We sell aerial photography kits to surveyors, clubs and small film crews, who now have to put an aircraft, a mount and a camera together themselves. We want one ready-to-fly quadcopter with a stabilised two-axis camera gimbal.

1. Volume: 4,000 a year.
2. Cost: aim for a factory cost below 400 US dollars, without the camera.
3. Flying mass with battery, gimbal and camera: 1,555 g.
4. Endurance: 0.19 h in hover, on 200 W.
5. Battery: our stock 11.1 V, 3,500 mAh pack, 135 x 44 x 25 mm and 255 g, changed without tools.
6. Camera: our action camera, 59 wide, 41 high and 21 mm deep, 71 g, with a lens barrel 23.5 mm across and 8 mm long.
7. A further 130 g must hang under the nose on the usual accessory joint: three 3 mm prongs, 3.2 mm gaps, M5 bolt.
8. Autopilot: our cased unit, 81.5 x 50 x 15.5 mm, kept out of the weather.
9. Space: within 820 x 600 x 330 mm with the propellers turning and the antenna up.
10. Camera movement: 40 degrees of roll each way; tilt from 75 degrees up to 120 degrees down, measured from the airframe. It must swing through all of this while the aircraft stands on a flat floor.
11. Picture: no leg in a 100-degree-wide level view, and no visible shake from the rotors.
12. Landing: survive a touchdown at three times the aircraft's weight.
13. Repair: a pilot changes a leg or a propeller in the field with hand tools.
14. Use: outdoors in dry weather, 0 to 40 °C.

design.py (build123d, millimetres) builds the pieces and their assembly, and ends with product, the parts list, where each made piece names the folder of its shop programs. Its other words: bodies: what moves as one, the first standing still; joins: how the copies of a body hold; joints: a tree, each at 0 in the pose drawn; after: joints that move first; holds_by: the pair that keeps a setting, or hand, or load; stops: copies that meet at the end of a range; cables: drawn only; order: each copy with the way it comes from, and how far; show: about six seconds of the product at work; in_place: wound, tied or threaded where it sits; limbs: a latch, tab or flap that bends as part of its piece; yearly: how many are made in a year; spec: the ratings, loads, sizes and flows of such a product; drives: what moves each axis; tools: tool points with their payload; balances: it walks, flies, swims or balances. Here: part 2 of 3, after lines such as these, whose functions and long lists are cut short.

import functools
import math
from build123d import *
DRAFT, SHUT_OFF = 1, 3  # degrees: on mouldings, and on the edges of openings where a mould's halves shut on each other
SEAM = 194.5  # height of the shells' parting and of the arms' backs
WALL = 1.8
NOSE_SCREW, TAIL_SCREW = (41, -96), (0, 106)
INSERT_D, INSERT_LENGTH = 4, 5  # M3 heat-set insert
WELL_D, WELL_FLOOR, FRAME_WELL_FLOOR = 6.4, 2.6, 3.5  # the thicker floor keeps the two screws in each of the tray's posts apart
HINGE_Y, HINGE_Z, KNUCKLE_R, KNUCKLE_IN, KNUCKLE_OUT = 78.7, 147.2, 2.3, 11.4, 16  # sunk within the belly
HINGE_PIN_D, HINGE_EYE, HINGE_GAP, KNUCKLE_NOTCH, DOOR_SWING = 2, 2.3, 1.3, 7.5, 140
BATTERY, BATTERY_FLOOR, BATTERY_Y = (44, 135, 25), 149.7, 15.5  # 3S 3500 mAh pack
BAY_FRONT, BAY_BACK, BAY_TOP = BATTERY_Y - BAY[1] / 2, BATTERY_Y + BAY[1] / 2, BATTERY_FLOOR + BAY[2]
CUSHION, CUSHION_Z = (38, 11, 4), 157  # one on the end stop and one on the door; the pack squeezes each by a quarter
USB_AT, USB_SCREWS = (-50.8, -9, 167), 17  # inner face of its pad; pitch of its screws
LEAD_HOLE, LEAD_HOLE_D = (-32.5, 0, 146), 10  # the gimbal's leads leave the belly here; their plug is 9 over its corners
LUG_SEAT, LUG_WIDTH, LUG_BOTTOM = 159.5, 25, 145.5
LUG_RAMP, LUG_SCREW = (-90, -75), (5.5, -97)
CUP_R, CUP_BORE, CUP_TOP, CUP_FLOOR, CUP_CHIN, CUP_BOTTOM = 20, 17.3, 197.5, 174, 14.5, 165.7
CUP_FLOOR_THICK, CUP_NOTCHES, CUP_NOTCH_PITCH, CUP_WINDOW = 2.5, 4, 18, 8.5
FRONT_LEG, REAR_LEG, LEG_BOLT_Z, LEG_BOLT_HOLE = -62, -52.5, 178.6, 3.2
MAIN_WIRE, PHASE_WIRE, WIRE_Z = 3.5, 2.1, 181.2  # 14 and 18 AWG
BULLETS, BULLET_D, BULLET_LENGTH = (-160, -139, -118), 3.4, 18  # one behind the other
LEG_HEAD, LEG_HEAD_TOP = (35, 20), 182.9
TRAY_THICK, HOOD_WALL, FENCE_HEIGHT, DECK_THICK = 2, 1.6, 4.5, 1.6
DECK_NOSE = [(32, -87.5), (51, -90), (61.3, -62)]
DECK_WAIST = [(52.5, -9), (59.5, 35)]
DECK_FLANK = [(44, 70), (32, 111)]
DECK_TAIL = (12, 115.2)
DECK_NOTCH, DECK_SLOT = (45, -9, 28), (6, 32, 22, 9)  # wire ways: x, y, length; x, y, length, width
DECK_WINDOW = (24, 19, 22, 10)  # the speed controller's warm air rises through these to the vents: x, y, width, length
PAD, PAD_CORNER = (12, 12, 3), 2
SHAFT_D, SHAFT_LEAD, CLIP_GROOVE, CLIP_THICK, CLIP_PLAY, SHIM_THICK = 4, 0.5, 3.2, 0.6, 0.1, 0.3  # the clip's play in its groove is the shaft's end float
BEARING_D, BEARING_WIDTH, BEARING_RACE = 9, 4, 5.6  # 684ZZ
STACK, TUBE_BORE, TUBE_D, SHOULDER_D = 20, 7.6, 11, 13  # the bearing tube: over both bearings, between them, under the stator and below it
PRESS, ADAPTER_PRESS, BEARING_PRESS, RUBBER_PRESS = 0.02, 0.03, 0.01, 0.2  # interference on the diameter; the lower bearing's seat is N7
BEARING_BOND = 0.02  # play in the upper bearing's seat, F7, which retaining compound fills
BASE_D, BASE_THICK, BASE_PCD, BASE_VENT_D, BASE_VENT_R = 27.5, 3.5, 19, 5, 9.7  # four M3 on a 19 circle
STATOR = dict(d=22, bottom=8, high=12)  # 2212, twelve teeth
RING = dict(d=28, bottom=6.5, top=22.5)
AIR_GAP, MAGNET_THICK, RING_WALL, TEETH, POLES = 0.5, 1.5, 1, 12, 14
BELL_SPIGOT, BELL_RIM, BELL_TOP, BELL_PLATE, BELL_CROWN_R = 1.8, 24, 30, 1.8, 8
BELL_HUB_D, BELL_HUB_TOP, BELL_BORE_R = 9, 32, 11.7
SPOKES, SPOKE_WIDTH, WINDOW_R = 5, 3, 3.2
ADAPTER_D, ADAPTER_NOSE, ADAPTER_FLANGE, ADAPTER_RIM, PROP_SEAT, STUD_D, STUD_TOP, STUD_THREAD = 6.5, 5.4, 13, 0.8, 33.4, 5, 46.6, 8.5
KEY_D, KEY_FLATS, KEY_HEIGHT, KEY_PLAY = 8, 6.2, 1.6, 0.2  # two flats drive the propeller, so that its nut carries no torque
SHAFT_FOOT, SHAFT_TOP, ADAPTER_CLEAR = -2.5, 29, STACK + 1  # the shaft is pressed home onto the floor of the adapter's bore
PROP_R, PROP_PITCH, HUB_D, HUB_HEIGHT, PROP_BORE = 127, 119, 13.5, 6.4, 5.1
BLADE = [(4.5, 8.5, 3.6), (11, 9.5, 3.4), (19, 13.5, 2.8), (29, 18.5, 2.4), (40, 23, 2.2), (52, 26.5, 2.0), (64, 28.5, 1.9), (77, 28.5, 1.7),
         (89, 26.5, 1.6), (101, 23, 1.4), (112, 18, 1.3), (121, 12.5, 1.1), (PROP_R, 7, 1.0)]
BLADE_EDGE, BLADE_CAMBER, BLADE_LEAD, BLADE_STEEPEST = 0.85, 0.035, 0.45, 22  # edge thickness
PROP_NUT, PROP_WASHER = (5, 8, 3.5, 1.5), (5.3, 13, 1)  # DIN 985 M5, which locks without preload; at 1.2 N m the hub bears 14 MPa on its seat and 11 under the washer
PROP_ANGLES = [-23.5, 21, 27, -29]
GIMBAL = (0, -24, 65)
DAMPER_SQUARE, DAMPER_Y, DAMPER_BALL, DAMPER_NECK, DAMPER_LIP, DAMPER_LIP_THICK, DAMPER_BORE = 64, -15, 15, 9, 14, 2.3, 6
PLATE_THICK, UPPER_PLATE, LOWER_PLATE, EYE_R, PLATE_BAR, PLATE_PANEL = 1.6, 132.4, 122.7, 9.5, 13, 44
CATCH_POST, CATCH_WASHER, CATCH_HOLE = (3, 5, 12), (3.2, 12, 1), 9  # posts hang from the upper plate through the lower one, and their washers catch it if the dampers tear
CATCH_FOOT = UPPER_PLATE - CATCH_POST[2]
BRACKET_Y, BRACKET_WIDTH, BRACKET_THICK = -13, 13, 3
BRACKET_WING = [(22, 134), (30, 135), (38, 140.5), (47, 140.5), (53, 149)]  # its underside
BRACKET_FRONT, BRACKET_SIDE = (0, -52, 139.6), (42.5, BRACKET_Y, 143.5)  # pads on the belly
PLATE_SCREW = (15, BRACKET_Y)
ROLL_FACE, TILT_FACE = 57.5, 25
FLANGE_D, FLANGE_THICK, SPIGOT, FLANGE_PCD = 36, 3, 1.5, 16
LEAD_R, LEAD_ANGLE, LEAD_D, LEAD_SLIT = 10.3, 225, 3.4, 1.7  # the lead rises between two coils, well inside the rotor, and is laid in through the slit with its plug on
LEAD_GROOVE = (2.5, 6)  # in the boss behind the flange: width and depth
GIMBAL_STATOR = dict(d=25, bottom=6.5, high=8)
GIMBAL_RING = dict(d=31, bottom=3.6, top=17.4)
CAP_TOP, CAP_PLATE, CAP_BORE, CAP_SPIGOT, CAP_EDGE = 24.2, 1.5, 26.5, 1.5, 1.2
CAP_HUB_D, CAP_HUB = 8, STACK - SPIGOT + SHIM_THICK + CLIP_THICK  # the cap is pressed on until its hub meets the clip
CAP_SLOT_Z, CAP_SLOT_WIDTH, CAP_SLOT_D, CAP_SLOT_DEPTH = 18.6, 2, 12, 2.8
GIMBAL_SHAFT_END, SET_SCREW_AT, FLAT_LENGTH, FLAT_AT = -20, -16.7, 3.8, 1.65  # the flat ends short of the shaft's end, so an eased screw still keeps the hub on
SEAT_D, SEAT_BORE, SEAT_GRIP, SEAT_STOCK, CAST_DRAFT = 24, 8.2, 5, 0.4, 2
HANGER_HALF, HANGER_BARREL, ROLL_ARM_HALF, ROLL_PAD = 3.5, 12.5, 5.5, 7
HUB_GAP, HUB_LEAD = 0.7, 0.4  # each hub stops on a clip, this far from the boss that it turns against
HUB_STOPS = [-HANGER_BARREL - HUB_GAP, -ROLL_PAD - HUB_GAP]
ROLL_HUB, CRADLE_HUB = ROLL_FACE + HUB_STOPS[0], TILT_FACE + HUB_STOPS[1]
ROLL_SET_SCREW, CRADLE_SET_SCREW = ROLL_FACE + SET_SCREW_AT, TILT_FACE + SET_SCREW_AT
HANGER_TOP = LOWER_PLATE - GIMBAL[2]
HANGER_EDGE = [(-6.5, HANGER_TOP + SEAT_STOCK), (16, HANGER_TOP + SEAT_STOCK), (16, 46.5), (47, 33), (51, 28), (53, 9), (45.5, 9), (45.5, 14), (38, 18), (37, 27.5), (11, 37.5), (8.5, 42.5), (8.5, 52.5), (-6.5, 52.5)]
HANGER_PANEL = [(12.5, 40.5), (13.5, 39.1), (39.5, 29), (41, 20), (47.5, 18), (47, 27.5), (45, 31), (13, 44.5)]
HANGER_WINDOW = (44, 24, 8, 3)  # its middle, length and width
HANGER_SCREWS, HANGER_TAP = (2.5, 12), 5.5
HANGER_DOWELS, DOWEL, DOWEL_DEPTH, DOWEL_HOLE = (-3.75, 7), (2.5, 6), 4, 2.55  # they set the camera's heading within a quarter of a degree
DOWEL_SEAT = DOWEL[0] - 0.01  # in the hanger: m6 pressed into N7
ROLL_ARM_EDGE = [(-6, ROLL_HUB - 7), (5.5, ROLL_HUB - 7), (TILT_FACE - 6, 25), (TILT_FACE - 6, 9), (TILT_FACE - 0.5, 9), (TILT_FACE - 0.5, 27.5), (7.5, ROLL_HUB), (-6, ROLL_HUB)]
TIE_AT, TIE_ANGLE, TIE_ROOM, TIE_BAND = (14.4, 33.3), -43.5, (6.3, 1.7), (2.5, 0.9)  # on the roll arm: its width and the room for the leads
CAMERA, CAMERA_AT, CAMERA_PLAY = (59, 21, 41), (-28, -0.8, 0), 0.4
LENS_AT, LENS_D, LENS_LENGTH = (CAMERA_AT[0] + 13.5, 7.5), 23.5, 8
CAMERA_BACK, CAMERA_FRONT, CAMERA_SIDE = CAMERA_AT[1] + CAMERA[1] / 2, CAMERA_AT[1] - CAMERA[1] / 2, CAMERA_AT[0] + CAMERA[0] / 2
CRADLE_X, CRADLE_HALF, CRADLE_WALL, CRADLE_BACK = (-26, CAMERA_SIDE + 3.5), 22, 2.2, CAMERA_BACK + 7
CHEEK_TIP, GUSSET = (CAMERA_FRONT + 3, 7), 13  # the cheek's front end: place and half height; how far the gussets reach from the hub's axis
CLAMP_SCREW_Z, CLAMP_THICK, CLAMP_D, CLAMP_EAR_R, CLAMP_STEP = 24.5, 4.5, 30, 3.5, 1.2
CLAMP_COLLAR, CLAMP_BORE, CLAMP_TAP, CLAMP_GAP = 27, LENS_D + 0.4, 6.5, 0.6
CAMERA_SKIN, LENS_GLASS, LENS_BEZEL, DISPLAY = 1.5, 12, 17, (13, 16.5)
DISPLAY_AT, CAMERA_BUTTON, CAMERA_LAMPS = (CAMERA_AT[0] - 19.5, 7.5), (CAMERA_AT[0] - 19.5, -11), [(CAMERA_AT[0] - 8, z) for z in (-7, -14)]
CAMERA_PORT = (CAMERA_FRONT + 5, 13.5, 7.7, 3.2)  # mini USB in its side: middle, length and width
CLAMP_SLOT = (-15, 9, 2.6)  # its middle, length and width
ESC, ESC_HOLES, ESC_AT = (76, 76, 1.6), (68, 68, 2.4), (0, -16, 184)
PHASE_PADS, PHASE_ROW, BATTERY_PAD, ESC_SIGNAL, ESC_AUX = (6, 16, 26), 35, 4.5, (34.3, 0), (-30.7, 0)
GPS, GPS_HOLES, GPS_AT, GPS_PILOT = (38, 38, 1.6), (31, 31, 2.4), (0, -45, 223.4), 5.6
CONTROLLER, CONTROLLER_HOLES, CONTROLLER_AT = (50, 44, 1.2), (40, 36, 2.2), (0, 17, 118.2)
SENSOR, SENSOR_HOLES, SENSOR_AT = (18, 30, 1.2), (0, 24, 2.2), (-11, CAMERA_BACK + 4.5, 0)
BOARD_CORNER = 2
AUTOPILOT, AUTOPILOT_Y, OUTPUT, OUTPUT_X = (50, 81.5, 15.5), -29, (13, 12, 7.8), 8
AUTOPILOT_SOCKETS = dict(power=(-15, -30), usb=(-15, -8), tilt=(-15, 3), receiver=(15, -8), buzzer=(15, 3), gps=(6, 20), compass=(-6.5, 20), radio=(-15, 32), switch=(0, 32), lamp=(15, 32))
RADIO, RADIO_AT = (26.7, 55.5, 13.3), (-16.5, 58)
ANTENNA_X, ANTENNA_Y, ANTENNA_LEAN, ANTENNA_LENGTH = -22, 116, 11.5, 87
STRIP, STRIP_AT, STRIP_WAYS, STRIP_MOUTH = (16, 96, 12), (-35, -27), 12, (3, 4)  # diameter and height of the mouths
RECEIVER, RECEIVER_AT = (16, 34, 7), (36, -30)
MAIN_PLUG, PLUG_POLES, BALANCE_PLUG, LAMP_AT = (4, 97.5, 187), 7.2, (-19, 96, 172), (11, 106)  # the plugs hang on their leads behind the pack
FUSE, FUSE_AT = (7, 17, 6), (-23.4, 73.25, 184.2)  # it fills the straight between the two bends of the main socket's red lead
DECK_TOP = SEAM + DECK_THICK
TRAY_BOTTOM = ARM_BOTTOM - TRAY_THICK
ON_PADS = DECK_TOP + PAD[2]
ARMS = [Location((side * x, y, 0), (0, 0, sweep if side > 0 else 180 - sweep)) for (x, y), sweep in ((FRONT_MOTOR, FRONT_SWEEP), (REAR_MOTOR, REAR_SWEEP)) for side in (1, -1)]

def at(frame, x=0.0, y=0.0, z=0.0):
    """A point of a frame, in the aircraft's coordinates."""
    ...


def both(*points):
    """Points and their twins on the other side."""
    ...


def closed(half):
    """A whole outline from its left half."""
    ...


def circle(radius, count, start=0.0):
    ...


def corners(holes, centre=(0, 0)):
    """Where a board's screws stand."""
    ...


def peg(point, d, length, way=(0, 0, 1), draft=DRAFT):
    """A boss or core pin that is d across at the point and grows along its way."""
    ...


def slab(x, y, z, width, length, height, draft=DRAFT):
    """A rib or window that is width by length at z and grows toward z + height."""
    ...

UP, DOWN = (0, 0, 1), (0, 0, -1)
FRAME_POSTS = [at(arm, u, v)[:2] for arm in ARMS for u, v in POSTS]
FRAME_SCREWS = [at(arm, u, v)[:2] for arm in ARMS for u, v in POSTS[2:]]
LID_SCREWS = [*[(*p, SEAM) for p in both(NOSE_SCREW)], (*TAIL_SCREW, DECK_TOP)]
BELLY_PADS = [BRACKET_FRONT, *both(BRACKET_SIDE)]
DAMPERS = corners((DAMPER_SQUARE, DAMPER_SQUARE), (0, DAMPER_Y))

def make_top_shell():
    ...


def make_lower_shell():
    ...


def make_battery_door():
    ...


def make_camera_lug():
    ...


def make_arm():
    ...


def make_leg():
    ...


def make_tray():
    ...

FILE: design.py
def make_deck():
    notch_x, notch_y, notch_length = DECK_NOTCH
    with BuildPart() as deck:
        with BuildSketch() as plan:
            with BuildLine():
                Polyline((0, DECK_NOSE[0][1]), *DECK_NOSE)
                ThreePointArc(DECK_NOSE[-1], *DECK_WAIST)
                ThreePointArc(DECK_WAIST[-1], *DECK_FLANK)
                Polyline(DECK_FLANK[-1], DECK_TAIL, (0, DECK_TAIL[1]))
                mirror(about=Plane.YZ)
            make_face()
            fillet([v for v in plan.vertices() if abs(v.X) == DECK_NOSE[0][0] and v.Y < 0], 10)
            with Locations(*both((notch_x + 10, notch_y))):
                RectangleRounded(20, notch_length, 4, mode=Mode.SUBTRACT)
            with Locations(DECK_SLOT[:2]):
                SlotOverall(*DECK_SLOT[2:], rotation=90, mode=Mode.SUBTRACT)
            with Locations(*both(DECK_WINDOW[:2])):
                RectangleRounded(*DECK_WINDOW[2:], 4, mode=Mode.SUBTRACT)
            with Locations(*FRAME_POSTS, TAIL_SCREW):
                Circle(1.7, mode=Mode.SUBTRACT)
        extrude(amount=DECK_THICK, dir=UP)
    return deck.part


def make_foam_pad(size=PAD):
    with BuildPart() as pad:
        with BuildSketch():
            RectangleRounded(*size[:2], PAD_CORNER)
        extrude(amount=size[2])
    return pad.part


def make_battery_cushion():
    return make_foam_pad(CUSHION)


# ================================================================ motors and propellers
def turned(profile):
    """A piece from its (radius, z) outline."""
    with BuildPart() as piece:
        with BuildSketch(Plane.XZ):
            Polygon(*profile, align=None)
        revolve(axis=Axis.Z)
    return piece.part


def bearing_seat(mouth, way):
    """The lower seat (way 1) is a press fit, the upper one (-1) a sliding fit."""
    bore, floor = (BEARING_D + (-BEARING_PRESS if way > 0 else BEARING_BOND)) / 2, mouth + way * BEARING_WIDTH
    return [(bore + 0.3, mouth), (bore, mouth + way * 0.3), (bore, floor), (TUBE_BORE / 2, floor)]


def bearing_tube(foot, seat):
    """From the stator's shoulder over the tube's end and down its bore. Each bearing goes in from its own end, against the shoulder between them."""
    top, r = foot + STACK, TUBE_D / 2 - PRESS
    return [(SHOULDER_D / 2, seat), (r, seat), (r, top - 0.3), (r - 0.2, top), *bearing_seat(top, -1), *bearing_seat(foot, 1)[::-1]]


def make_motor_base():
    r = BASE_D / 2
    with BuildPart() as base:
        add(turned([(r - 0.4, 0), (r, 0.4), (r, BASE_THICK - 0.4), (r - 0.4, BASE_THICK), (SHOULDER_D / 2, BASE_THICK), *bearing_tube(0, STATOR["bottom"])]))
        with PolarLocations(BASE_PCD / 2, 4, 45):
            Hole(1.5)
        with PolarLocations(BASE_VENT_R, 4):
            Hole(BASE_VENT_D / 2)
    return base.part


WINDOW_CENTRE = (SPOKE_WIDTH / 2 + WINDOW_R) / math.sin(math.pi / SPOKES)
BELL_DOME = [(RING["d"] / 2, BELL_RIM), (12.2, 28.2), (BELL_CROWN_R, BELL_TOP)]
BELL_VAULT = [(BELL_BORE_R, BELL_RIM + 0.8), (10.3, 27.2), (BELL_CROWN_R - 0.5, BELL_TOP - BELL_PLATE)]


def make_bell_cap():
    r, spigot, hub, bore = RING["d"] / 2, RING["d"] / 2 - RING_WALL - PRESS, BELL_HUB_D / 2, ADAPTER_D / 2
    foot, ceiling = RING["top"] - BELL_SPIGOT, BELL_TOP - BELL_PLATE
    with BuildPart() as cap:
        with BuildSketch(Plane.XZ):
            with BuildLine():
                Polyline(BELL_VAULT[0], (BELL_BORE_R, foot), (spigot - 0.3, foot), (spigot, foot + 0.3), (spigot, RING["top"]), (r, RING["top"]), BELL_DOME[0])
                ThreePointArc(*BELL_DOME)
                Polyline(BELL_DOME[2], (hub, BELL_TOP), (hub, BELL_HUB_TOP), (bore, BELL_HUB_TOP), (bore, ceiling), BELL_VAULT[2])
                ThreePointArc(*BELL_VAULT)
            make_face()
        revolve(axis=Axis.Z)
        with BuildSketch(mode=Mode.PRIVATE) as window:
            apex, reach = SPOKE_WIDTH / 2 / math.sin(math.pi / SPOKES), r + 2
            spread = (reach - apex) * math.tan(math.pi / SPOKES)
            Polygon((apex, 0), (reach, -spread), (reach, spread), align=None)
            fillet(window.vertices().sort_by(Axis.X)[0], WINDOW_R)
        with BuildSketch(Plane.XY.offset(BELL_RIM)):
            with PolarLocations(0, SPOKES):
                add(window.sketch)
        extrude(amount=BELL_HUB_TOP - BELL_RIM, mode=Mode.SUBTRACT)
    return cap.part


def make_propeller_adapter():
    r, nose, bore, stud, flange = (ADAPTER_D + ADAPTER_PRESS) / 2, ADAPTER_NOSE / 2, (SHAFT_D - PRESS) / 2, STUD_D / 2, ADAPTER_FLANGE / 2
    key, key_top = KEY_D / 2, PROP_SEAT + KEY_HEIGHT
    with BuildPart() as adapter:
        add(turned([(bore, STACK + 0.3), (bore + 0.3, STACK), (nose, STACK), (nose, ADAPTER_CLEAR), (r, ADAPTER_CLEAR + 0.6), (r, BELL_HUB_TOP),
                    (BELL_HUB_D / 2, BELL_HUB_TOP), (flange, PROP_SEAT - ADAPTER_RIM), (flange, PROP_SEAT),
                    (key, PROP_SEAT), (key, key_top - 0.3), (key - 0.3, key_top), (stud, key_top), (stud, STUD_TOP - 0.6), (stud - 0.6, STUD_TOP),
                    (0, STUD_TOP), (0, SHAFT_TOP), (bore - 0.04, SHAFT_TOP), (bore, SHAFT_TOP - SHAFT_LEAD)]))
        with BuildSketch(Plane.XY.offset(PROP_SEAT)):
            with GridLocations(0, KEY_FLATS + 2, 1, 2):
                Rectangle(KEY_D, 2)
        extrude(amount=KEY_HEIGHT, mode=Mode.SUBTRACT)
    return adapter.part


def grooved(foot, top, grooves):
    """A 4 mm shaft with chamfered ends, and grooves for DIN 6799 clips that start at the heights given."""
    r, root = SHAFT_D / 2, CLIP_GROOVE / 2
    sides = [p for z in grooves for p in ((r, z), (root, z), (root, z + CLIP_THICK + CLIP_PLAY), (r, z + CLIP_THICK + CLIP_PLAY))]
    return turned([(0, foot), (r - SHAFT_LEAD, foot), (r, foot + SHAFT_LEAD), *sides, (r, top - SHAFT_LEAD), (r - SHAFT_LEAD, top), (0, top)])


MOTOR_CLIP = -SHIM_THICK - CLIP_THICK
MOTOR_GROOVE = MOTOR_CLIP - CLIP_PLAY
GIMBAL_GROOVES = [z - CLIP_PLAY for z in (*HUB_STOPS, MOTOR_CLIP - SPIGOT, CAP_HUB - CLIP_THICK)]  # one shaft serves both axes


def make_motor_shaft():
    return grooved(SHAFT_FOOT, SHAFT_TOP, [MOTOR_GROOVE])


def make_gimbal_shaft():
    with BuildPart() as shaft:
        add(grooved(GIMBAL_SHAFT_END, CAP_TOP, GIMBAL_GROOVES))
        with Locations((FLAT_AT, 0, SET_SCREW_AT)):
            Box(2, SHAFT_D, FLAT_LENGTH, align=(Align.MIN, Align.CENTER, Align.CENTER), mode=Mode.SUBTRACT)
    return shaft.part


def make_stator(d, bottom, high):
    """Twelve wound teeth on a laminated ring."""
    root, tip = TUBE_D / 2 + 1.3, d / 2
    with BuildPart() as stator:
        with BuildSketch(Plane.XY.offset(bottom)):
            Circle(tip)
            Circle(tip - 0.7, mode=Mode.SUBTRACT)
            with PolarLocations(tip, TEETH, 180 / TEETH):
                Rectangle(3, 1.2, mode=Mode.SUBTRACT)
            Circle(root)
            with PolarLocations((root + tip) / 2 - 0.4, TEETH):
                Rectangle(tip - root, 1.5)
            Circle(TUBE_D / 2, mode=Mode.SUBTRACT)
        extrude(amount=high)
        with BuildSketch(Plane.YZ.offset(root + 0.2)) as coil:
            with Locations((0, bottom + high / 2)):
                SlotOverall(high + 3.6, 3.3, rotation=90)
        winding = extrude(coil.sketch, amount=tip - root - 1.3, mode=Mode.PRIVATE)
        with PolarLocations(0, TEETH):
            add(winding)
    return stator.part


def make_magnet_ring(stator, d, bottom, top):
    """Fourteen magnets in a steel ring."""
    bore = stator["d"] / 2 + AIR_GAP
    with BuildPart() as ring:
        with BuildSketch(Plane.XY.offset(stator["bottom"] - 0.5)):
            Circle(bore + MAGNET_THICK + 0.2)
            Circle(bore, mode=Mode.SUBTRACT)
            with PolarLocations(bore, POLES):
                Rectangle(5, 1, mode=Mode.SUBTRACT)
        extrude(amount=stator["high"] + 1)
        add(turned([(d / 2 - RING_WALL, bottom), (d / 2, bottom), (d / 2, top), (d / 2 - RING_WALL, top)]))
    return ring.part


def blade_line(r, chord, share):
    """(y, z) of the camber line, from the trailing edge (share 0) to the leading edge (1)."""
    angle = min(math.atan(PROP_PITCH / (2 * math.pi * r)), math.radians(BLADE_STEEPEST))
    y = (share - 1 + BLADE_LEAD) * chord * math.cos(angle)
    return y, HUB_HEIGHT / 2 + y * math.tan(angle) + BLADE_CAMBER * chord * (4 * share * (1 - share) - 0.5)


def blade_section(r, chord, thick):
    sides = []
    for side in (1, -1):
        points = []
        for share, swell in ((0, 0), (0.2, 0.45), (0.45, 0.88), (0.68, 1), (0.88, 0.68), (1, 0)):
            y, z = blade_line(r, chord, share)
            points.append(Vector(r, y, z + side * (BLADE_EDGE + (thick - BLADE_EDGE) * swell) / 2))
        sides.append(points)
    upper, lower = sides
    knots = [0, 0.2, 0.45, 0.68, 0.88, 1]
    return Face(Wire([Edge.make_spline(upper, parameters=knots), Edge.make_line(upper[-1], lower[-1]), Edge.make_spline(lower, parameters=knots), Edge.make_line(lower[0], upper[0])]))


def key_pocket():
    with BuildPart() as pocket:
        with BuildSketch(Plane.XY.offset(KEY_HEIGHT + KEY_PLAY)):
            Circle((KEY_D + KEY_PLAY) / 2)
            Rectangle(2 * KEY_D, KEY_FLATS + KEY_PLAY, mode=Mode.INTERSECT)
        extrude(amount=2 * KEY_HEIGHT, dir=DOWN, taper=-DRAFT)
    return pocket.part


def propeller_blank():
    with BuildPart() as blade:
        loft([blade_section(*station) for station in BLADE])
    with BuildPart() as propeller:
        add(turned([(0, 0), (HUB_D / 2 - 0.15, 0), (HUB_D / 2, HUB_HEIGHT / 2), (HUB_D / 2 - 0.15, HUB_HEIGHT), (0, HUB_HEIGHT)]))
        with PolarLocations(0, 2):
            add(blade.part)
        add(key_pocket(), mode=Mode.SUBTRACT)
    return propeller.part


def make_anticlockwise_propeller():
    with BuildPart() as propeller:
        add(propeller_blank())
        Hole(PROP_BORE / 2)
    return propeller.part


def make_clockwise_propeller():
    with BuildPart() as propeller:
        add(mirror(make_anticlockwise_propeller(), about=Plane.XZ, mode=Mode.PRIVATE))
    return propeller.part


# ================================================================ gimbal
def make_gimbal_bracket():
    (x0, bottom), tip = BRACKET_WING[0], BRACKET_WING[-1][0]
    with BuildPart() as bracket:
        with BuildSketch(Plane.XZ):
            under = [*[(-x, z) for x, z in BRACKET_WING[::-1]], *BRACKET_WING]
            Polygon(*under, *[(x, z + BRACKET_THICK) for x, z in under[::-1]], align=None)
        extrude(amount=70, both=True)
        with BuildSketch(Plane.XY.offset(bottom - 1)) as plan:
            with Locations((0, BRACKET_Y)):
                Rectangle(2 * tip - 0.2, BRACKET_WIDTH)
            Polygon(*closed([(8, BRACKET_FRONT[1] - 6), (8, BRACKET_Y - 20), (x0 - 3, BRACKET_Y - 4)]), align=None)
            fillet(plan.vertices(), 2)
        extrude(amount=22, taper=DRAFT, mode=Mode.INTERSECT)
        add(slab(*BRACKET_FRONT, 15, 11, bottom + 1 - BRACKET_FRONT[2]))
        add([slab(x, BRACKET_FRONT[1], bottom + 2, 2, 7, 5) for x in (-4.6, 4.6)], mode=Mode.SUBTRACT)
        add([peg((x, y, bottom - 1), 3.4, z - bottom + 1.5, draft=0) for x, y, z in BELLY_PADS], mode=Mode.SUBTRACT)
        add([peg((*p, bottom - 1), 3.4, BRACKET_THICK + 2, draft=0) for p in both(PLATE_SCREW)], mode=Mode.SUBTRACT)
    return bracket.part


def damper_plate(tongue, holes):
    """Four eyes on a cross, round a square panel with a tongue (middle y, width, length)."""
    with BuildPart() as plate:
        with BuildSketch() as plan:
            with Locations((0, DAMPER_Y)):
                Rectangle(PLATE_PANEL, PLATE_PANEL)
                for angle in (45, -45):
                    Rectangle(DAMPER_SQUARE * math.sqrt(2), PLATE_BAR, rotation=angle)
            with Locations((0, tongue[0])):
                Rectangle(*tongue[1:])
            with Locations(*DAMPERS):
                Circle(EYE_R)
            fillet(plan.vertices(), 2)
            with Locations(*DAMPERS):
                Circle(DAMPER_NECK / 2, mode=Mode.SUBTRACT)
            for place, d in holes:
                with Locations(place):
                    Circle(d / 2, mode=Mode.SUBTRACT)
        extrude(amount=PLATE_THICK, dir=UP)
    return plate.part


def make_upper_damper_plate():
    return damper_plate((BRACKET_FRONT[1] + 6, 16, 24), [(p, 3.4) for p in (*both(PLATE_SCREW), BRACKET_FRONT[:2])])


def make_lower_damper_plate():
    holes = [*[((0, GIMBAL[1] + y), 3.4) for y in HANGER_SCREWS], *[((0, GIMBAL[1] + y), DOWEL_HOLE) for y in HANGER_DOWELS],
             *[(p, CONTROLLER_HOLES[2]) for p in corners(CONTROLLER_HOLES, CONTROLLER_AT)], *[(p, CATCH_HOLE) for p in both(PLATE_SCREW)]]
    return damper_plate((CONTROLLER_AT[1], CONTROLLER[0] - 2, CONTROLLER[1]), holes)


DAMPER_MIDDLE = (LOWER_PLATE + PLATE_THICK + UPPER_PLATE) / 2


def make_damper():
    gap = UPPER_PLATE - DAMPER_MIDDLE
    groove, neck, lip, bore = gap + PLATE_THICK, DAMPER_NECK / 2, DAMPER_LIP / 2, DAMPER_BORE / 2
    end = groove + DAMPER_LIP_THICK
    with BuildPart() as damper:
        with BuildSketch(Plane.XZ):
            with BuildLine():
                for s in (1, -1):
                    Polyline(*[(r, s * z) for r, z in ((neck + 1, gap), (neck, gap), (neck, groove), (lip, groove), (lip, end - 0.7), (lip - 1.2, end), (bore, end), (bore, gap - 0.7))])
                ThreePointArc((neck + 1, gap), (DAMPER_BALL / 2, 0), (neck + 1, -gap))
                ThreePointArc((bore, gap - 0.7), (bore + 2, 0), (bore, 0.7 - gap))
            make_face()
        revolve(axis=Axis.Z)
    return damper.part


ROLL_SEAT = Plane((0, ROLL_FACE, 0), x_dir=(0, 0, -1), z_dir=(0, 1, 0))
TILT_SEAT = Plane((TILT_FACE, 0, 0), x_dir=(0, -1, 0), z_dir=(1, 0, 0))
FLANGE_SCREWS = circle(FLANGE_PCD / 2, 3, LEAD_ANGLE - 180)
SEAT_PILOT = (TUBE_D + 0.04, SPIGOT + 0.2)  # diameter and depth


def seat_boss(seat, length):
    """The round boss that a gimbal motor is screwed to. The stock on its face rises toward the die's parting."""
    rise = SEAT_D / 2 * math.tan(math.radians(1.5))
    with BuildPart() as boss:
        with BuildSketch(Plane.YZ):
            Polygon(*closed([(SEAT_D, -length), (SEAT_D, SEAT_STOCK - rise), (0, SEAT_STOCK + rise)]), align=None)
        extrude(amount=SEAT_D, both=True)
        Cylinder(SEAT_D / 2, 3 * length, mode=Mode.INTERSECT)
    return seat * boss.part


def seat_cores(seat, length):
    """Its cored bore, and the wells for the screws' heads."""
    pins = [peg((0, 0, 1), SEAT_BORE, length + 1, DOWN, CAST_DRAFT), *[peg((*p, -SEAT_GRIP), 4.2, length - SEAT_GRIP, DOWN, CAST_DRAFT) for p in FLANGE_SCREWS]]
    return [seat * pin for pin in pins]


def lead_way(width, height):
    """A slot from the place of a gimbal motor's lead out past the rim."""
    with BuildPart() as slot:
        with BuildSketch():
            with PolarLocations((LEAD_R + FLANGE_D / 2) / 2, 1, LEAD_ANGLE):
                SlotCenterToCenter(FLANGE_D / 2 - LEAD_R, width)
        extrude(amount=height)
    return slot.solid()


def seat_cuts(seat):
    """Its milled face and pilot, the groove for the lead, and the three screw holes."""
    cuts = [peg((0, 0, 0), SEAT_D + 1, 1, draft=0), peg((0, 0, 0), *SEAT_PILOT, DOWN, 0), lead_way(LEAD_GROOVE[0], -LEAD_GROOVE[1]),
            *[peg((*p, 0), 2.4, SEAT_GRIP + 0.1, DOWN, 0) for p in FLANGE_SCREWS]]
    return [seat * cut for cut in cuts]


def shaft_bore(mouth, way, length):
    """A hub's reamed bore, with its lead-in."""
    bore = SHAFT_D + PRESS
    return [peg(mouth, bore, length, way, 0), peg(mouth, bore + 2 * HUB_LEAD, 2 * HUB_LEAD, way, -45)]


def hanger_casting():
    with BuildPart() as hanger:
        with BuildSketch(Plane.YZ) as side:
            Polygon(*HANGER_EDGE[::-1], align=None)
            fillet([v for v in side.vertices() if 12 < v.Y < HANGER_TOP - 6], 3)
        extrude(amount=HANGER_HALF, both=True, taper=CAST_DRAFT)
        add(seat_boss(ROLL_SEAT, HANGER_BARREL))
        add(seat_cores(ROLL_SEAT, HANGER_BARREL), mode=Mode.SUBTRACT)
        for s in (1, -1):  # a sunk panel in each flank
            with BuildSketch(Plane.YZ.offset(s * (HANGER_HALF - 1.5))) as panel:
                Polygon(*HANGER_PANEL, align=None)
                fillet(panel.vertices(), 1)
            extrude(amount=2, dir=(s, 0, 0), taper=-10, mode=Mode.SUBTRACT)
        with BuildSketch(Plane.YZ):
            with Locations(HANGER_WINDOW[:2]):
                SlotOverall(*HANGER_WINDOW[2:], rotation=90)
        extrude(amount=HANGER_HALF, both=True, taper=-7, mode=Mode.SUBTRACT)
    return hanger.part


def make_hanger():
    with BuildPart() as hanger:
        add(hanger_casting())
        add(seat_cuts(ROLL_SEAT), mode=Mode.SUBTRACT)
        split(bisect_by=Plane.XY.offset(HANGER_TOP), keep=Keep.BOTTOM)
        for y in HANGER_SCREWS:
            add(peg((0, y, HANGER_TOP), 3, HANGER_TAP + 1.5, DOWN, 0), mode=Mode.SUBTRACT)
        for y in HANGER_DOWELS:
            add(peg((0, y, HANGER_TOP), DOWEL_SEAT, DOWEL_DEPTH + 2, DOWN, 0), mode=Mode.SUBTRACT)
    return hanger.part


def roll_arm_casting():
    with BuildPart() as arm:
        with BuildSketch() as plan:
            Polygon(*ROLL_ARM_EDGE, align=None)
            fillet([v for v in plan.vertices() if v.Y > SEAT_D / 2], 2.5)
        extrude(amount=ROLL_ARM_HALF, both=True, taper=CAST_DRAFT)
        add(seat_boss(TILT_SEAT, ROLL_PAD))
        add(seat_cores(TILT_SEAT, ROLL_PAD), mode=Mode.SUBTRACT)
    return arm.part


def make_roll_arm():
    with BuildPart() as arm:
        add(roll_arm_casting())
        add(seat_cuts(TILT_SEAT), mode=Mode.SUBTRACT)
        add(shaft_bore((0, ROLL_HUB, 0), (0, -1, 0), 10), mode=Mode.SUBTRACT)
        add(peg((0, ROLL_SET_SCREW, 0), 3, ROLL_ARM_HALF, DOWN, 0), mode=Mode.SUBTRACT)
    return arm.part


CLAMP_SCREWS = [(LENS_AT[0], s * CLAMP_SCREW_Z) for s in (1, -1)]
SENSOR_SCREWS = corners(SENSOR_HOLES, SENSOR_AT[::2])
CRADLE_PART = CAMERA_BACK + 1


def cradle_casting():
    (x0, x1), side = CRADLE_X, CAMERA_SIDE + CAMERA_PLAY
    across = Plane.XZ.offset(-CRADLE_PART)  # its normal points forward
    with BuildPart() as cradle:
        with BuildSketch(across) as back:
            with Locations(((x0 + x1 + 1) / 2, 0)):
                RectangleRounded(x1 + 1 - x0, 2 * CRADLE_HALF, 1.5)
        extrude(amount=CRADLE_PART - CAMERA_BACK, taper=CAST_DRAFT)
        extrude(back.sketch, amount=CRADLE_BACK - CRADLE_PART, dir=(0, 1, 0), taper=CAST_DRAFT)
        with BuildSketch(across) as lugs:
            with Locations(*CLAMP_SCREWS):
                RectangleRounded(10, 2 * CLAMP_SCREW_Z - CAMERA[2] - 2 * CAMERA_PLAY, 1.5)
        extrude(amount=CRADLE_PART - CAMERA_FRONT - CLAMP_GAP, taper=1.5)
        extrude(lugs.sketch, amount=-2, taper=25)
        cheek = [(CAMERA_BACK + 0.5, side, CRADLE_HALF - 0.3), (CHEEK_TIP[0], side + 0.5, CHEEK_TIP[1])]
        loft([Face(Wire.make_polygon([(x, y, z) for x, z in ((inner, -half), (x1 + 1, -half), (x1 + 1, half), (inner, half))])) for y, inner, half in cheek])
        split(bisect_by=Plane.YZ.offset(x1), keep=Keep.BOTTOM)
        add(peg((CRADLE_HUB, 0, 0), 9, CRADLE_HUB - x1 + 0.5, (-1, 0, 0), 6))
        gusset = ((x1 - 0.5, 3, GUSSET), (CRADLE_HUB - 2, 2.2, 4))  # from the cheek to the hub: above, below and behind it
        loft([Face(Wire.make_rect(thick, 2 * reach, Plane.YZ.offset(x))) for x, thick, reach in gusset])
        loft([Face(Wire.make_rect(reach, thick, Plane.YZ.offset(x).shift_origin((x, reach / 2, 0)))) for x, thick, reach in gusset])
        with BuildSketch(Plane.XZ.offset(-CAMERA_BACK - CRADLE_WALL)):
            with Locations(((x0 + x1) / 2, 0)):
                RectangleRounded(x1 - x0 - 2 * CRADLE_WALL - 1, 2 * (CRADLE_HALF - CRADLE_WALL) - 1, 2)
        extrude(amount=8, dir=(0, 1, 0), taper=-4, mode=Mode.SUBTRACT)
        add([peg((x, SENSOR_AT[1], z), 4.6, 3, (0, -1, 0), 5) for x, z in SENSOR_SCREWS])
        add(cradle_core(), mode=Mode.SUBTRACT)
    return cradle.part


def cradle_core():
    return peg((CAMERA_SIDE, 0, 0), 2.5, CRADLE_HUB - CAMERA_SIDE + 0.5, (1, 0, 0), CAST_DRAFT)


def make_cradle():
    with BuildPart() as cradle:
        add(cradle_casting())
        add(shaft_bore((CRADLE_HUB, 0, 0), (-1, 0, 0), CRADLE_HUB - CAMERA_SIDE), mode=Mode.SUBTRACT)
        add(peg((CRADLE_SET_SCREW, 0, 0), 3, 8, (0, -1, 0), 0), mode=Mode.SUBTRACT)
        add([peg((x, CAMERA_FRONT, z), 2, CLAMP_TAP + CLAMP_GAP, (0, 1, 0), 0) for x, z in CLAMP_SCREWS], mode=Mode.SUBTRACT)
        add([peg((x, SENSOR_AT[1], z), 2, 5, (0, -1, 0), 0) for x, z in SENSOR_SCREWS], mode=Mode.SUBTRACT)
    return cradle.part


def lens_clamp_outline():
    """A ring round the lens that runs out into an ear at each screw."""
    with BuildSketch() as outline:
        with Locations((0, LENS_AT[1])):
            Circle(CLAMP_D / 2)
        for z, root, half in ((CLAMP_SCREW_Z, LENS_AT[1] + 10, 7), (-CLAMP_SCREW_Z, LENS_AT[1] - 5, 10.5)):
            end = z + math.copysign(CLAMP_EAR_R, z)
            Polygon(*[(-half, root), (half, root), (CLAMP_EAR_R, end), (-CLAMP_EAR_R, end)][:: 1 if z > 0 else -1], align=None)
        fillet([v for v in outline.vertices() if abs(v.Y) > CLAMP_SCREW_Z], 3)
        fillet([v for v in outline.vertices() if 5 < abs(v.X) < CLAMP_D / 2 - 1], 4)
    return outline.sketch


def make_lens_clamp():
    with BuildPart() as clamp:
        extrude(lens_clamp_outline(), amount=CLAMP_THICK - CLAMP_STEP, dir=UP)
        with Locations((0, LENS_AT[1])):
            Cylinder(CLAMP_COLLAR / 2, CLAMP_THICK, align=(Align.CENTER, Align.CENTER, Align.MIN))
            Hole(CLAMP_BORE / 2)
        with Locations((0, CLAMP_SCREW_Z), (0, -CLAMP_SCREW_Z)):
            Hole(1.2)
        with BuildSketch():
            with Locations((0, CLAMP_SLOT[0])):
                SlotOverall(*CLAMP_SLOT[1:], rotation=90)
        extrude(amount=CLAMP_THICK, mode=Mode.SUBTRACT)
    return clamp.part

def make_gimbal_motor_flange():
    r, pilot = FLANGE_D / 2, TUBE_D / 2
    with BuildPart() as flange:
        add(turned([(pilot - 0.3, -SPIGOT), (pilot, 0.3 - SPIGOT), (pilot, 0), (r - 0.4, 0), (r, 0.4), (r, FLANGE_THICK - 0.4), (r - 0.4, FLANGE_THICK), (SHOULDER_D / 2, FLANGE_THICK),
                    *bearing_tube(-SPIGOT, GIMBAL_STATOR["bottom"])]))
        with Locations(*FLANGE_SCREWS):
            Hole(1)
        with Locations(*circle(LEAD_R, 1, LEAD_ANGLE)):
            Hole(LEAD_D / 2)
        add(lead_way(LEAD_SLIT, FLANGE_THICK), mode=Mode.SUBTRACT)
    return flange.part


def make_gimbal_motor_cap():
    r, bore, room, seat = GIMBAL_RING["d"] / 2, (SHAFT_D - PRESS) / 2, CAP_BORE / 2, GIMBAL_RING["top"]
    spigot, foot, hub, ceiling = r - RING_WALL - PRESS, seat - CAP_SPIGOT, CAP_HUB_D / 2, CAP_TOP - CAP_PLATE
    with BuildPart() as cap:
        add(turned([(room, foot), (spigot - 0.3, foot), (spigot, foot + 0.3), (spigot, seat), (r, seat), (r, CAP_TOP - CAP_EDGE), (r - CAP_EDGE, CAP_TOP),
                    (bore, CAP_TOP), (bore, CAP_HUB + 0.3), (bore + 0.3, CAP_HUB), (hub, CAP_HUB), (hub, ceiling), (room, ceiling)]))
        with Locations(*[(*p, CAP_SLOT_Z) for p in circle(r + CAP_SLOT_D / 2 - CAP_SLOT_DEPTH, 2)]):
            Cylinder(CAP_SLOT_D / 2, CAP_SLOT_WIDTH, align=(Align.CENTER, Align.CENTER, Align.MIN), mode=Mode.SUBTRACT)
    return cap.part


# ================================================================ circuit boards
def bare_board(size, holes):
    with BuildPart() as board:
        with BuildSketch():
            RectangleRounded(*size[:2], BOARD_CORNER)
            with Locations(*corners(holes)):
                Circle(holes[2] / 2, mode=Mode.SUBTRACT)
        extrude(amount=size[2])
    return board.part


def make_speed_controller():
    with BuildPart() as board:
        add(bare_board(ESC, ESC_HOLES))
        with Locations(*both((BATTERY_PAD, 0))):  # the wires are soldered into plated holes
            Hole(3.75 / 2)
        with Locations(*both(*[(x, s * PHASE_ROW) for x in PHASE_PADS for s in (1, -1)])):
            Hole(1.75 / 2)
    return board.part


def make_satellite_board():
    return bare_board(GPS, GPS_HOLES)


def make_gimbal_board():
    return bare_board(CONTROLLER, CONTROLLER_HOLES)


def make_sensor_board():
    return bare_board(SENSOR, SENSOR_HOLES)


# ================================================================ bought units
BASE = (Align.CENTER, Align.CENTER, Align.MIN)


def make_case(size, corner=1.5):
    """A plain case that stands on z = 0."""
    with BuildPart() as case:
        with BuildSketch():
            RectangleRounded(*size[:2], corner)
        extrude(amount=size[2])
    return case.part


def make_battery():
    with BuildPart() as pack:
        Box(*BATTERY, align=BASE)
        fillet(pack.edges().filter_by(Axis.Y), 3)
    return pack.part


def make_autopilot():
    width, length, high = AUTOPILOT
    with BuildPart() as case:
        add(make_case(AUTOPILOT, 5))
        chamfer(case.edges().group_by(Axis.Z)[-1], 1.2)
        with Locations(*[(*p, high) for p in AUTOPILOT_SOCKETS.values()]):  # keyed 1.25 mm sockets
            Box(11, 4, 2.4)
            Box(9.6, 2.6, 5, mode=Mode.SUBTRACT)
        with Locations(*both((OUTPUT_X, length / 2, high / 2))):  # shrouds of the 2.54 mm output pins
            Box(OUTPUT[0] - 2 * PRESS, 8, OUTPUT[2] - 2 * PRESS, mode=Mode.SUBTRACT)
        with Locations((0, -22, high)):
            Cylinder(4.5, 0.8)
    return case.part


def make_output_plug():
    with BuildPart() as plug:
        Box(*OUTPUT)
    return plug.part


RADIO_JACK = (ANTENNA_X - RADIO_AT[0], RADIO[1] / 2, RADIO[2] / 2)


def make_radio():
    with BuildPart() as radio:
        add(make_case(RADIO, 2))
        with Locations(Location(RADIO_JACK, (-90, 0, 0))):
            Cylinder(3.175, 7, align=BASE)  # RP-SMA, 1/4-36
        with Locations((0, -RADIO[1] / 2, RADIO[2] - 4)):
            Box(10, 6, 3.5, mode=Mode.SUBTRACT)
    return radio.part


def make_antenna():
    """From the radio's end face, along +y to the elbow."""
    elbow, lean = ANTENNA_Y - RADIO_AT[1] - RADIO[1] / 2, math.radians(ANTENNA_LEAN)
    whip = Plane((0, elbow, 0), x_dir=(1, 0, 0), z_dir=(0, math.sin(lean), math.cos(lean)))
    with BuildPart() as antenna:
        add(whip * turned([(0, -4.7), (4, -4.7), (4.8, -3.9), (4.8, 18), (4.4, 20), (3.7, ANTENNA_LENGTH - 2.6), (2.9, ANTENNA_LENGTH - 0.9), (1.4, ANTENNA_LENGTH), (0, ANTENNA_LENGTH)]))
        add(peg((0, 0, 0), 8.6, elbow, (0, 1, 0), 0))
        add(peg((0, 0, 0), 6.35, 7.5, (0, 1, 0), 0), mode=Mode.SUBTRACT)
    return antenna.part


def make_terminal_strip():
    width, length, high = STRIP
    pitch = length / STRIP_WAYS
    with BuildPart() as strip:
        Box(width - 6, length - 2, 3, align=BASE)
        with GridLocations(0, pitch, 1, STRIP_WAYS):
            Box(width, pitch - 2, high - 5, align=BASE)
        with GridLocations(7, pitch, 2, STRIP_WAYS):
            Cylinder(2.9, high, align=BASE)
        with Locations((0, 0, high)):
            with GridLocations(7, pitch, 2, STRIP_WAYS):
                Hole(1.9, 4)
        with Locations((0, 0, STRIP_MOUTH[1])):
            with GridLocations(width, pitch, 2, STRIP_WAYS):
                Cylinder(STRIP_MOUTH[0] / 2, 10, rotation=(0, 90, 0), mode=Mode.SUBTRACT)
    return strip.part


def make_main_socket():
    """XT60 with pins; the mouth is at x = 0 and looks along +x."""
    with BuildPart() as socket:
        Box(16, 16, 8, align=(Align.MAX, Align.CENTER, Align.CENTER))
        Box(15, 14, 6, mode=Mode.SUBTRACT)
    return socket.part


def make_battery_plug():
    with BuildPart() as plug:
        Box(8.5, 16, 8, align=(Align.MIN, Align.CENTER, Align.CENTER))
        Box(7.3, 14 + 2 * PRESS, 6 + 2 * PRESS, align=(Align.MAX, Align.CENTER, Align.CENTER))
    return plug.part


def make_balance_plug():
    """JST XH, four ways; the lead enters at y = 0."""
    with BuildPart() as plug:
        Box(12.3, 7.7, 4.1, align=(Align.CENTER, Align.MIN, Align.CENTER))
        with Locations(*both((4, 0, 2))):
            Box(1, 7.7, 1.6, align=(Align.CENTER, Align.MIN, Align.MIN))
    return plug.part


def make_usb_socket():
    with BuildPart() as socket:
        Box(USB_SCREWS + 5, 7.5, 4.5, align=BASE)
        Box(11, 7.5, 14, align=BASE)
        Box(8.4, 3.6, 6)
        Box(7, 2, 8, mode=Mode.SUBTRACT)  # micro USB B
        with GridLocations(USB_SCREWS, 0, 2, 1):
            Hole(1)
    return socket.part


def make_safety_button():
    return turned([(0, -12), (4.5, -12), (4.5, -WALL), (3.5, -WALL), (3.5, 3.5), (2.4, 3.5), (2.4, 7), (1.6, 7.8), (0, 7.8)])


def make_buzzer():
    return turned([(0, -4), (2, -4), (2, -5), (14.4, -5), (15, -4.4), (15, 0), (0, 0)])


def make_status_lamp():
    with BuildPart() as lamp:
        Box(9, 9, 2, align=BASE)
        Cylinder(2.5, 4.5, align=BASE)
    return lamp.part


def camera_plane(out=0.0):
    return Plane.XZ.offset(out - CAMERA_FRONT)


def make_camera():
    with BuildPart() as camera:
        with BuildSketch(camera_plane(-CAMERA_SKIN)):
            with Locations(CAMERA_AT[::2]):
                RectangleRounded(CAMERA[0], CAMERA[2], 2)
        extrude(amount=CAMERA_SKIN - CAMERA[1])
        with BuildSketch(camera_plane(-CAMERA_SKIN)):
            with Locations(LENS_AT):
                Circle(LENS_D / 2)
        extrude(amount=CAMERA_SKIN + LENS_LENGTH)
        chamfer(camera.edges().group_by(Axis.Y)[0], 0.8)
        add(peg((LENS_AT[0], CAMERA_FRONT - LENS_LENGTH + 3, LENS_AT[1]), LENS_GLASS, 3, (0, -1, 0), 30), mode=Mode.SUBTRACT)
        add(peg((LENS_AT[0], CAMERA_FRONT - LENS_LENGTH + 0.8, LENS_AT[1]), LENS_BEZEL, 0.8, (0, -1, 0), 0), mode=Mode.SUBTRACT)
        with BuildSketch(Plane.YZ.offset(CAMERA_SIDE)):
            with Locations(CAMERA_PORT[:2]):
                Trapezoid(*CAMERA_PORT[2:], 75, rotation=90)
        extrude(amount=-5, mode=Mode.SUBTRACT)
        add([peg((x, CAMERA_FRONT, z), 4, CAMERA_SKIN, (0, 1, 0), 0) for x, z in CAMERA_LAMPS])
        add(peg((CAMERA_BUTTON[0], CAMERA_AT[1], CAMERA[2] / 2 - 1), 11, 1.6, draft=0))  # shutter button
    return camera.part


def make_camera_face():
    with BuildPart() as face:
        with BuildSketch(camera_plane()):
            with Locations(CAMERA_AT[::2]):
                RectangleRounded(CAMERA[0], CAMERA[2], 2)
            with Locations(LENS_AT):
                Circle(LENS_D / 2, mode=Mode.SUBTRACT)
            with Locations(DISPLAY_AT):
                RectangleRounded(*DISPLAY, 1, mode=Mode.SUBTRACT)
            with Locations(*CAMERA_LAMPS):
                Circle(2, mode=Mode.SUBTRACT)
        extrude(amount=-CAMERA_SKIN)
        with BuildSketch(camera_plane()):
            with Locations(CAMERA_BUTTON):
                Circle(5.5)
        extrude(amount=0.7, taper=30)
    return face.part


def make_camera_display():
    with BuildPart() as display:
        with BuildSketch(camera_plane(-CAMERA_SKIN)):
            with Locations(DISPLAY_AT):
                RectangleRounded(*DISPLAY, 1)
        extrude(amount=CAMERA_SKIN - 0.2)
    return display.part


def make_camera_lens():
    with BuildPart() as lens:
        with BuildSketch(Plane.XZ):
            with BuildLine():
                Polyline((LENS_GLASS / 2, 0), (0, 0), (0, 2.6))
                RadiusArc((0, 2.6), (LENS_GLASS / 2, 0), 10)
            make_face()
        revolve(axis=Axis.Z)
    return lens.part


# ---------------------------------------------------------------- standard parts
def with_socket(screw, across_flats, top, depth):
    with BuildPart() as part:
        add(screw)
        with BuildSketch(Plane.XY.offset(top)):
            RegularPolygon(across_flats / 2, 6, major_radius=False)
        extrude(amount=-depth, mode=Mode.SUBTRACT)
    return part.part


def with_cross(screw, span, top):
    with BuildPart() as part:
        add(screw)
        with Locations((0, 0, top)):
            for angle in (0, 90):
                Box(span, span / 5, span * 0.8, rotation=(0, 0, angle), mode=Mode.SUBTRACT)
    return part.part


def shank(d, length):
    return [(0, -length), (0.38 * d, -length), (d / 2, 0.12 * d - length), (d / 2, 0)]


def make_cap_screw(d, length):  # ISO 4762
    head, key = {2: (3.8, 1.5), 3: (5.5, 2.5)}[d]
    return with_socket(turned([*shank(d, length), (head / 2, 0), (head / 2, 0.9 * d), (head / 2 - 0.08 * d, d), (0, d)]), key, d, 0.55 * d)


def make_button_screw(length):  # ISO 7380 M3
    return with_socket(turned([*shank(3, length), (2.85, 0), (2.85, 0.25), (2.6, 0.66), (1.9, 1.25), (1.2, 1.65), (0, 1.65)]), 2, 1.65, 1)


def make_pan_screw(length):  # ISO 7045 M2
    return with_cross(turned([*shank(2, length), (2, 0), (2, 0.72), (1.2, 1.6), (0, 1.6)]), 2, 1.6)


def make_tapping_screw(d, length):
    head, high = 1.9 * d, 0.83 * d
    return with_cross(turned([(0, -length), (0.1 * d, -length), (d / 2, 0.8 * d - length), (d / 2, 0), (head / 2, 0), (head / 2, 0.58 * high), (0.62 * d, high), (0, high)]), d, high)


def make_set_screw():  # ISO 4026 M3x4
    return with_socket(turned([*shank(3, 4), (0, 0)]), 1.5, 0, 1.5)


def make_nut(d, across_flats, high, collar=0.0):
    with BuildPart() as nut:
        with BuildSketch():
            RegularPolygon(across_flats / 2, 6, major_radius=False)
        extrude(amount=high)
        r, edge = across_flats / 2, 0.11 * high
        add(turned([(0, 0), (r, 0), (1.16 * r, edge), (1.16 * r, high - edge), (r, high), (0, high)]), mode=Mode.INTERSECT)
        if collar:
            add(turned([(0, high), (0.95 * r, high), (0.8 * r, high + collar), (0, high + collar)]))
        Hole(d / 2)
    return nut.part


def make_ring(bore, d, high):
    return turned([(bore / 2, 0), (d / 2, 0), (d / 2, high), (bore / 2, high)])


def make_insert():
    return turned([(1.5, -INSERT_LENGTH), (INSERT_D / 2, -INSERT_LENGTH), (INSERT_D / 2, 0), (1.5, 0)])


def make_clip():  # DIN 6799 3.2, open toward +x
    with BuildPart() as clip:
        with BuildSketch():
            Circle(3.5)
            Circle(CLIP_GROOVE / 2, mode=Mode.SUBTRACT)
            Rectangle(4, 2.7, align=(Align.MIN, Align.CENTER), mode=Mode.SUBTRACT)
        extrude(amount=CLIP_THICK)
    return clip.part


def make_hinge_pin():  # its knurl is drawn at the mean diameter
    r, knurl, length = HINGE_PIN_D / 2, HINGE_PIN_D / 2 + 2 * PRESS, 2 * KNUCKLE_OUT
    return turned([(0, 0), (r - 0.3, 0), (r, 0.5), (r, length - 4.4), (knurl, length - 4), (knurl, length), (0, length)])


def split_ring(profile, way):
    """A rubber grommet, cut open on one side so that it closes round a lead that has its plugs on."""
    with BuildPart() as ring:
        add(turned(profile))
        Box(20, 0.2, 20, rotation=(0, 0, way), align=(Align.MIN, Align.CENTER, Align.CENTER), mode=Mode.SUBTRACT)
    return ring.part


def make_grommet():  # its head lies on the flange, and the boss behind keeps it in
    r, bore, top = (LEAD_D + RUBBER_PRESS) / 2, 0.9, FLANGE_THICK + 0.6
    return split_ring([(bore, 0), (r, 0), (r, FLANGE_THICK), (r + 0.4, FLANGE_THICK), (r + 0.4, top), (bore, top)], LEAD_ANGLE - 180)


def make_belly_grommet():
    r, lip, bore = LEAD_HOLE_D / 2, LEAD_HOLE_D / 2 + 1.5, 2.4
    return split_ring([(bore, -1), (lip, -1), (lip, 0), (r, 0), (r, WALL), (lip, WALL), (lip, WALL + 1), (bore, WALL + 1)], 0)


def make_dowel():  # ISO 2338
    r, length = DOWEL[0] / 2, DOWEL[1]
    return turned([(0, 0), (r - 0.2, 0), (r, 0.2), (r, length - 0.2), (r - 0.2, length), (0, length)])


def make_cable_tie():
    """Round the roll arm and the three leads on its back; x runs along the arm."""
    (width, leads), (band, thick) = TIE_ROOM, TIE_BAND
    with BuildPart() as tie:
        with BuildSketch(Plane.YZ):
            with Locations((0, leads / 2)):
                RectangleRounded(width + 2 * thick, 2 * ROLL_ARM_HALF + leads + 2 * thick, thick)
                Rectangle(width, 2 * ROLL_ARM_HALF + leads, mode=Mode.SUBTRACT)
        extrude(amount=band / 2, both=True)
        with Locations((0, 0, -ROLL_ARM_HALF - 1.75)):
            Box(4.5, 4, 3.5)
    return tie.part


# ================================================================ places
def facing(point, way):
    return Plane(point, z_dir=way).location


GIMBAL_FRAME = Location(GIMBAL)
MOTORS = [arm * Pos(0, 0, CUP_FLOOR) for arm in ARMS]
GIMBAL_MOTORS = [GIMBAL_FRAME * seat.location for seat in (ROLL_SEAT, TILT_SEAT)]
BEARING_STACKS = [*MOTORS, *[motor * Pos(0, 0, -SPIGOT) for motor in GIMBAL_MOTORS]]
LEGS = [arm * Pos(u, 0, 0) for arm, u in zip(ARMS, (FRONT_LEG, FRONT_LEG, REAR_LEG, REAR_LEG))]
LEG_BOLTS = [leg * Pos(0, 0, LEG_BOLT_Z) * Rot(turn, 0, 0) for leg, turn in zip(LEGS, (90, -90, 90, -90))]  # heads to the front
ADAPTERS = [Location(at(motor), (0, 0, angle)) for motor, angle in zip(MOTORS, PROP_ANGLES)]
PROPS = [adapter * Pos(0, 0, PROP_SEAT) for adapter in ADAPTERS]
TIE_FRAME = GIMBAL_FRAME * Location(TIE_AT, TIE_ANGLE)
BULLET_PITCH = (BULLET_D + PHASE_WIRE) / 2
GPS_FRAME, CONTROLLER_FRAME = (Location(place, (0, 180, 0)) for place in (GPS_AT, CONTROLLER_AT))
SENSOR_FRAME = GIMBAL_FRAME * Location(SENSOR_AT, (-90, 0, 0))
AUTOPILOT_FRAME = Pos(0, AUTOPILOT_Y, ON_PADS)
OUTPUT_PLUG = at(AUTOPILOT_FRAME, OUTPUT_X, AUTOPILOT[1] / 2 + 2, AUTOPILOT[2] / 2)
CUSHIONS = [Location((0, y, CUSHION_Z), (turn, 0, 0)) for y, turn in ((BAY_FRONT, -90), (BAY_BACK, 90))]
PAD_PLACES = [*corners((34, 64), (0, AUTOPILOT_Y)), *corners((0, 30), (RADIO_AT[0], RADIO_AT[1] + 6)), *corners((0, 36), STRIP_AT), RECEIVER_AT]

if __name__ == "__main__":
    arm, leg, pad, cushion, damper = make_arm(), make_leg(), make_foam_pad(), make_battery_cushion(), make_damper()
    base, bell, adapter, shaft = make_motor_base(), make_bell_cap(), make_propeller_adapter(), make_motor_shaft()
    stator, magnets = make_stator(**STATOR), make_magnet_ring(STATOR, **RING)
    clockwise, anticlockwise = make_clockwise_propeller(), make_anticlockwise_propeller()
    flange, cap, gimbal_shaft, grommet = make_gimbal_motor_flange(), make_gimbal_motor_cap(), make_gimbal_shaft(), make_grommet()
    gimbal_stator, gimbal_magnets = make_stator(**GIMBAL_STATOR), make_magnet_ring(GIMBAL_STATOR, **GIMBAL_RING)
    inner_ring, outer_ring = make_ring(SHAFT_D, BEARING_RACE, BEARING_WIDTH), make_ring(BEARING_RACE + 0.2, BEARING_D, BEARING_WIDTH)
    shim, clip, insert, dowel, prop_washer = make_ring(SHAFT_D + 0.1, BEARING_RACE, SHIM_THICK), make_clip(), make_insert(), make_dowel(), make_ring(*PROP_WASHER)
    bullet, prop_nut, lock_nut, small_nut = make_ring(PHASE_WIRE, BULLET_D, BULLET_LENGTH), make_nut(*PROP_NUT), make_nut(3, 5.5, 2.4, 1.6), make_nut(2, 4, 1.6)
    short_m3, long_m3, leg_screw, short_m2 = make_cap_screw(3, 8), make_cap_screw(3, 12), make_cap_screw(3, 25), make_cap_screw(2, 8)
    button_screw, set_screw, short_pan, long_pan = make_button_screw(6), make_set_screw(), make_pan_screw(5), make_pan_screw(10)
    long_tapper, tapper, board_screw = make_tapping_screw(2.9, 13), make_tapping_screw(2.9, 9.5), make_tapping_screw(2.2, 6.5)
    standoff, catch_post, catch_washer = make_ring(2.2, 4, LOWER_PLATE - CONTROLLER_AT[2]), make_nut(*CATCH_POST), make_ring(*CATCH_WASHER)
    bearing_places = [stack * Pos(0, 0, z) for stack in BEARING_STACKS for z in (0, STACK - BEARING_WIDTH)]
    controller_screws = corners(CONTROLLER_HOLES, CONTROLLER_AT)
    assembly = Compound(children=[
        make_lower_shell(),  # Lower shell-1
        make_top_shell(),  # Top shell-1
        make_battery_door(),  # Battery door-1
        facing((-KNUCKLE_OUT, HINGE_Y, HINGE_Z), (1, 0, 0)) * make_hinge_pin(),  # Hinge pin-1
        Pos(LEAD_HOLE) * make_belly_grommet(),  # Belly grommet-1
        make_camera_lug(),  # Camera lug-1
        make_tray(),  # Tray-1
        Pos(0, 0, SEAM) * make_deck(),  # Deck-1
        *[place * arm for place in ARMS[:2]],  # Front arm
        *[place * arm for place in ARMS[2:]],  # Rear arm
        *[place * leg for place in LEGS],  # Leg
        *[place * Pos(0, 0, LEG_HEAD[1] / 2) * leg_screw for place in LEG_BOLTS],  # Leg screw
        *[place * facing((0, 0, -LEG_HEAD[1] / 2), DOWN) * lock_nut for place in LEG_BOLTS],  # Leg nut
        *[Pos(*p, DECK_TOP) * long_tapper for p in FRAME_POSTS],  # Arm screw
        *[facing((*p, TRAY_BOTTOM - FRAME_WELL_FLOOR), DOWN) * tapper for p in FRAME_SCREWS],  # Shell screw
        *[facing((*p, LUG_SEAT - 2.4), DOWN) * tapper for p in both(LUG_SCREW)],  # Shell screw
        *[facing(p, DOWN) * insert for p in (*LID_SCREWS, *BELLY_PADS)],  # Insert
        *[facing((*p, SEAM - WELL_FLOOR), DOWN) * short_m3 for p in both(NOSE_SCREW)],  # Cap screw
        *[facing((x, y, z - BRACKET_THICK), DOWN) * short_m3 for x, y, z in BELLY_PADS[1:]],  # Cap screw
        *[Pos(*p, UPPER_PLATE + PLATE_THICK + BRACKET_THICK) * short_m3 for p in both(PLATE_SCREW)],  # Cap screw
        *[place * base for place in MOTORS],  # Motor base
        *[place * stator for place in MOTORS],  # Motor stator
        *[place * magnets for place in MOTORS],  # Motor magnet ring
        *[place * bell for place in MOTORS],  # Bell cap
        *[place * adapter for place in ADAPTERS],  # Propeller adapter
        *[place * shaft for place in MOTORS],  # Motor shaft
        *[place * facing((*p, -CUP_FLOOR_THICK), DOWN) * button_screw for place in MOTORS for p in circle(BASE_PCD / 2, 4, 45)],  # Button screw
        *[Pos(0, GIMBAL[1] + y, LOWER_PLATE + PLATE_THICK) * button_screw for y in HANGER_SCREWS],  # Button screw
        *[facing((*TAIL_SCREW, SEAM), DOWN) * button_screw],  # Button screw
        *[facing((*p, CATCH_FOOT - CATCH_WASHER[2]), DOWN) * button_screw for p in both(PLATE_SCREW)],  # Button screw
        *[place * outer_ring for place in bearing_places],  # Bearing outer ring
        *[place * inner_ring for place in bearing_places],  # Bearing inner ring
        *[place * Pos(0, 0, -SHIM_THICK) * shim for place in BEARING_STACKS],  # Shim
        *[place * Pos(0, 0, STACK) * shim for place in BEARING_STACKS[4:]],  # Shim
        *[place * Pos(0, 0, MOTOR_CLIP) * clip for place in BEARING_STACKS],  # Clip
        *[place * Pos(0, 0, STACK + SHIM_THICK) * clip for place in BEARING_STACKS[4:]],  # Clip
        *[place * Pos(0, 0, z) * clip for place, z in zip(GIMBAL_MOTORS, HUB_STOPS)],  # Clip
        *[PROPS[k] * clockwise for k in (0, 3)],  # Clockwise propeller
        *[PROPS[k] * anticlockwise for k in (1, 2)],  # Anticlockwise propeller
        *[place * Pos(0, 0, HUB_HEIGHT) * prop_washer for place in PROPS],  # Propeller washer
        *[place * Pos(0, 0, HUB_HEIGHT + PROP_WASHER[2]) * prop_nut for place in PROPS],  # Propeller nut
        *[place * facing((u - BULLET_LENGTH / 2, (k - 1) * BULLET_PITCH, WIRE_Z), (1, 0, 0)) * bullet for place in ARMS for k, u in enumerate(BULLETS)],  # Bullet connector
        Pos(0, BATTERY_Y, BATTERY_FLOOR) * make_battery(),  # Battery-1
        *[place * cushion for place in CUSHIONS],  # Battery cushion
        Pos(BALANCE_PLUG) * make_balance_plug(),  # Balance plug-1
        Pos(MAIN_PLUG) * make_battery_plug(),  # Battery plug-1
        Pos(MAIN_PLUG) * make_main_socket(),  # Main socket-1
        Pos(FUSE_AT) * make_case(FUSE, 1),  # Main fuse-1
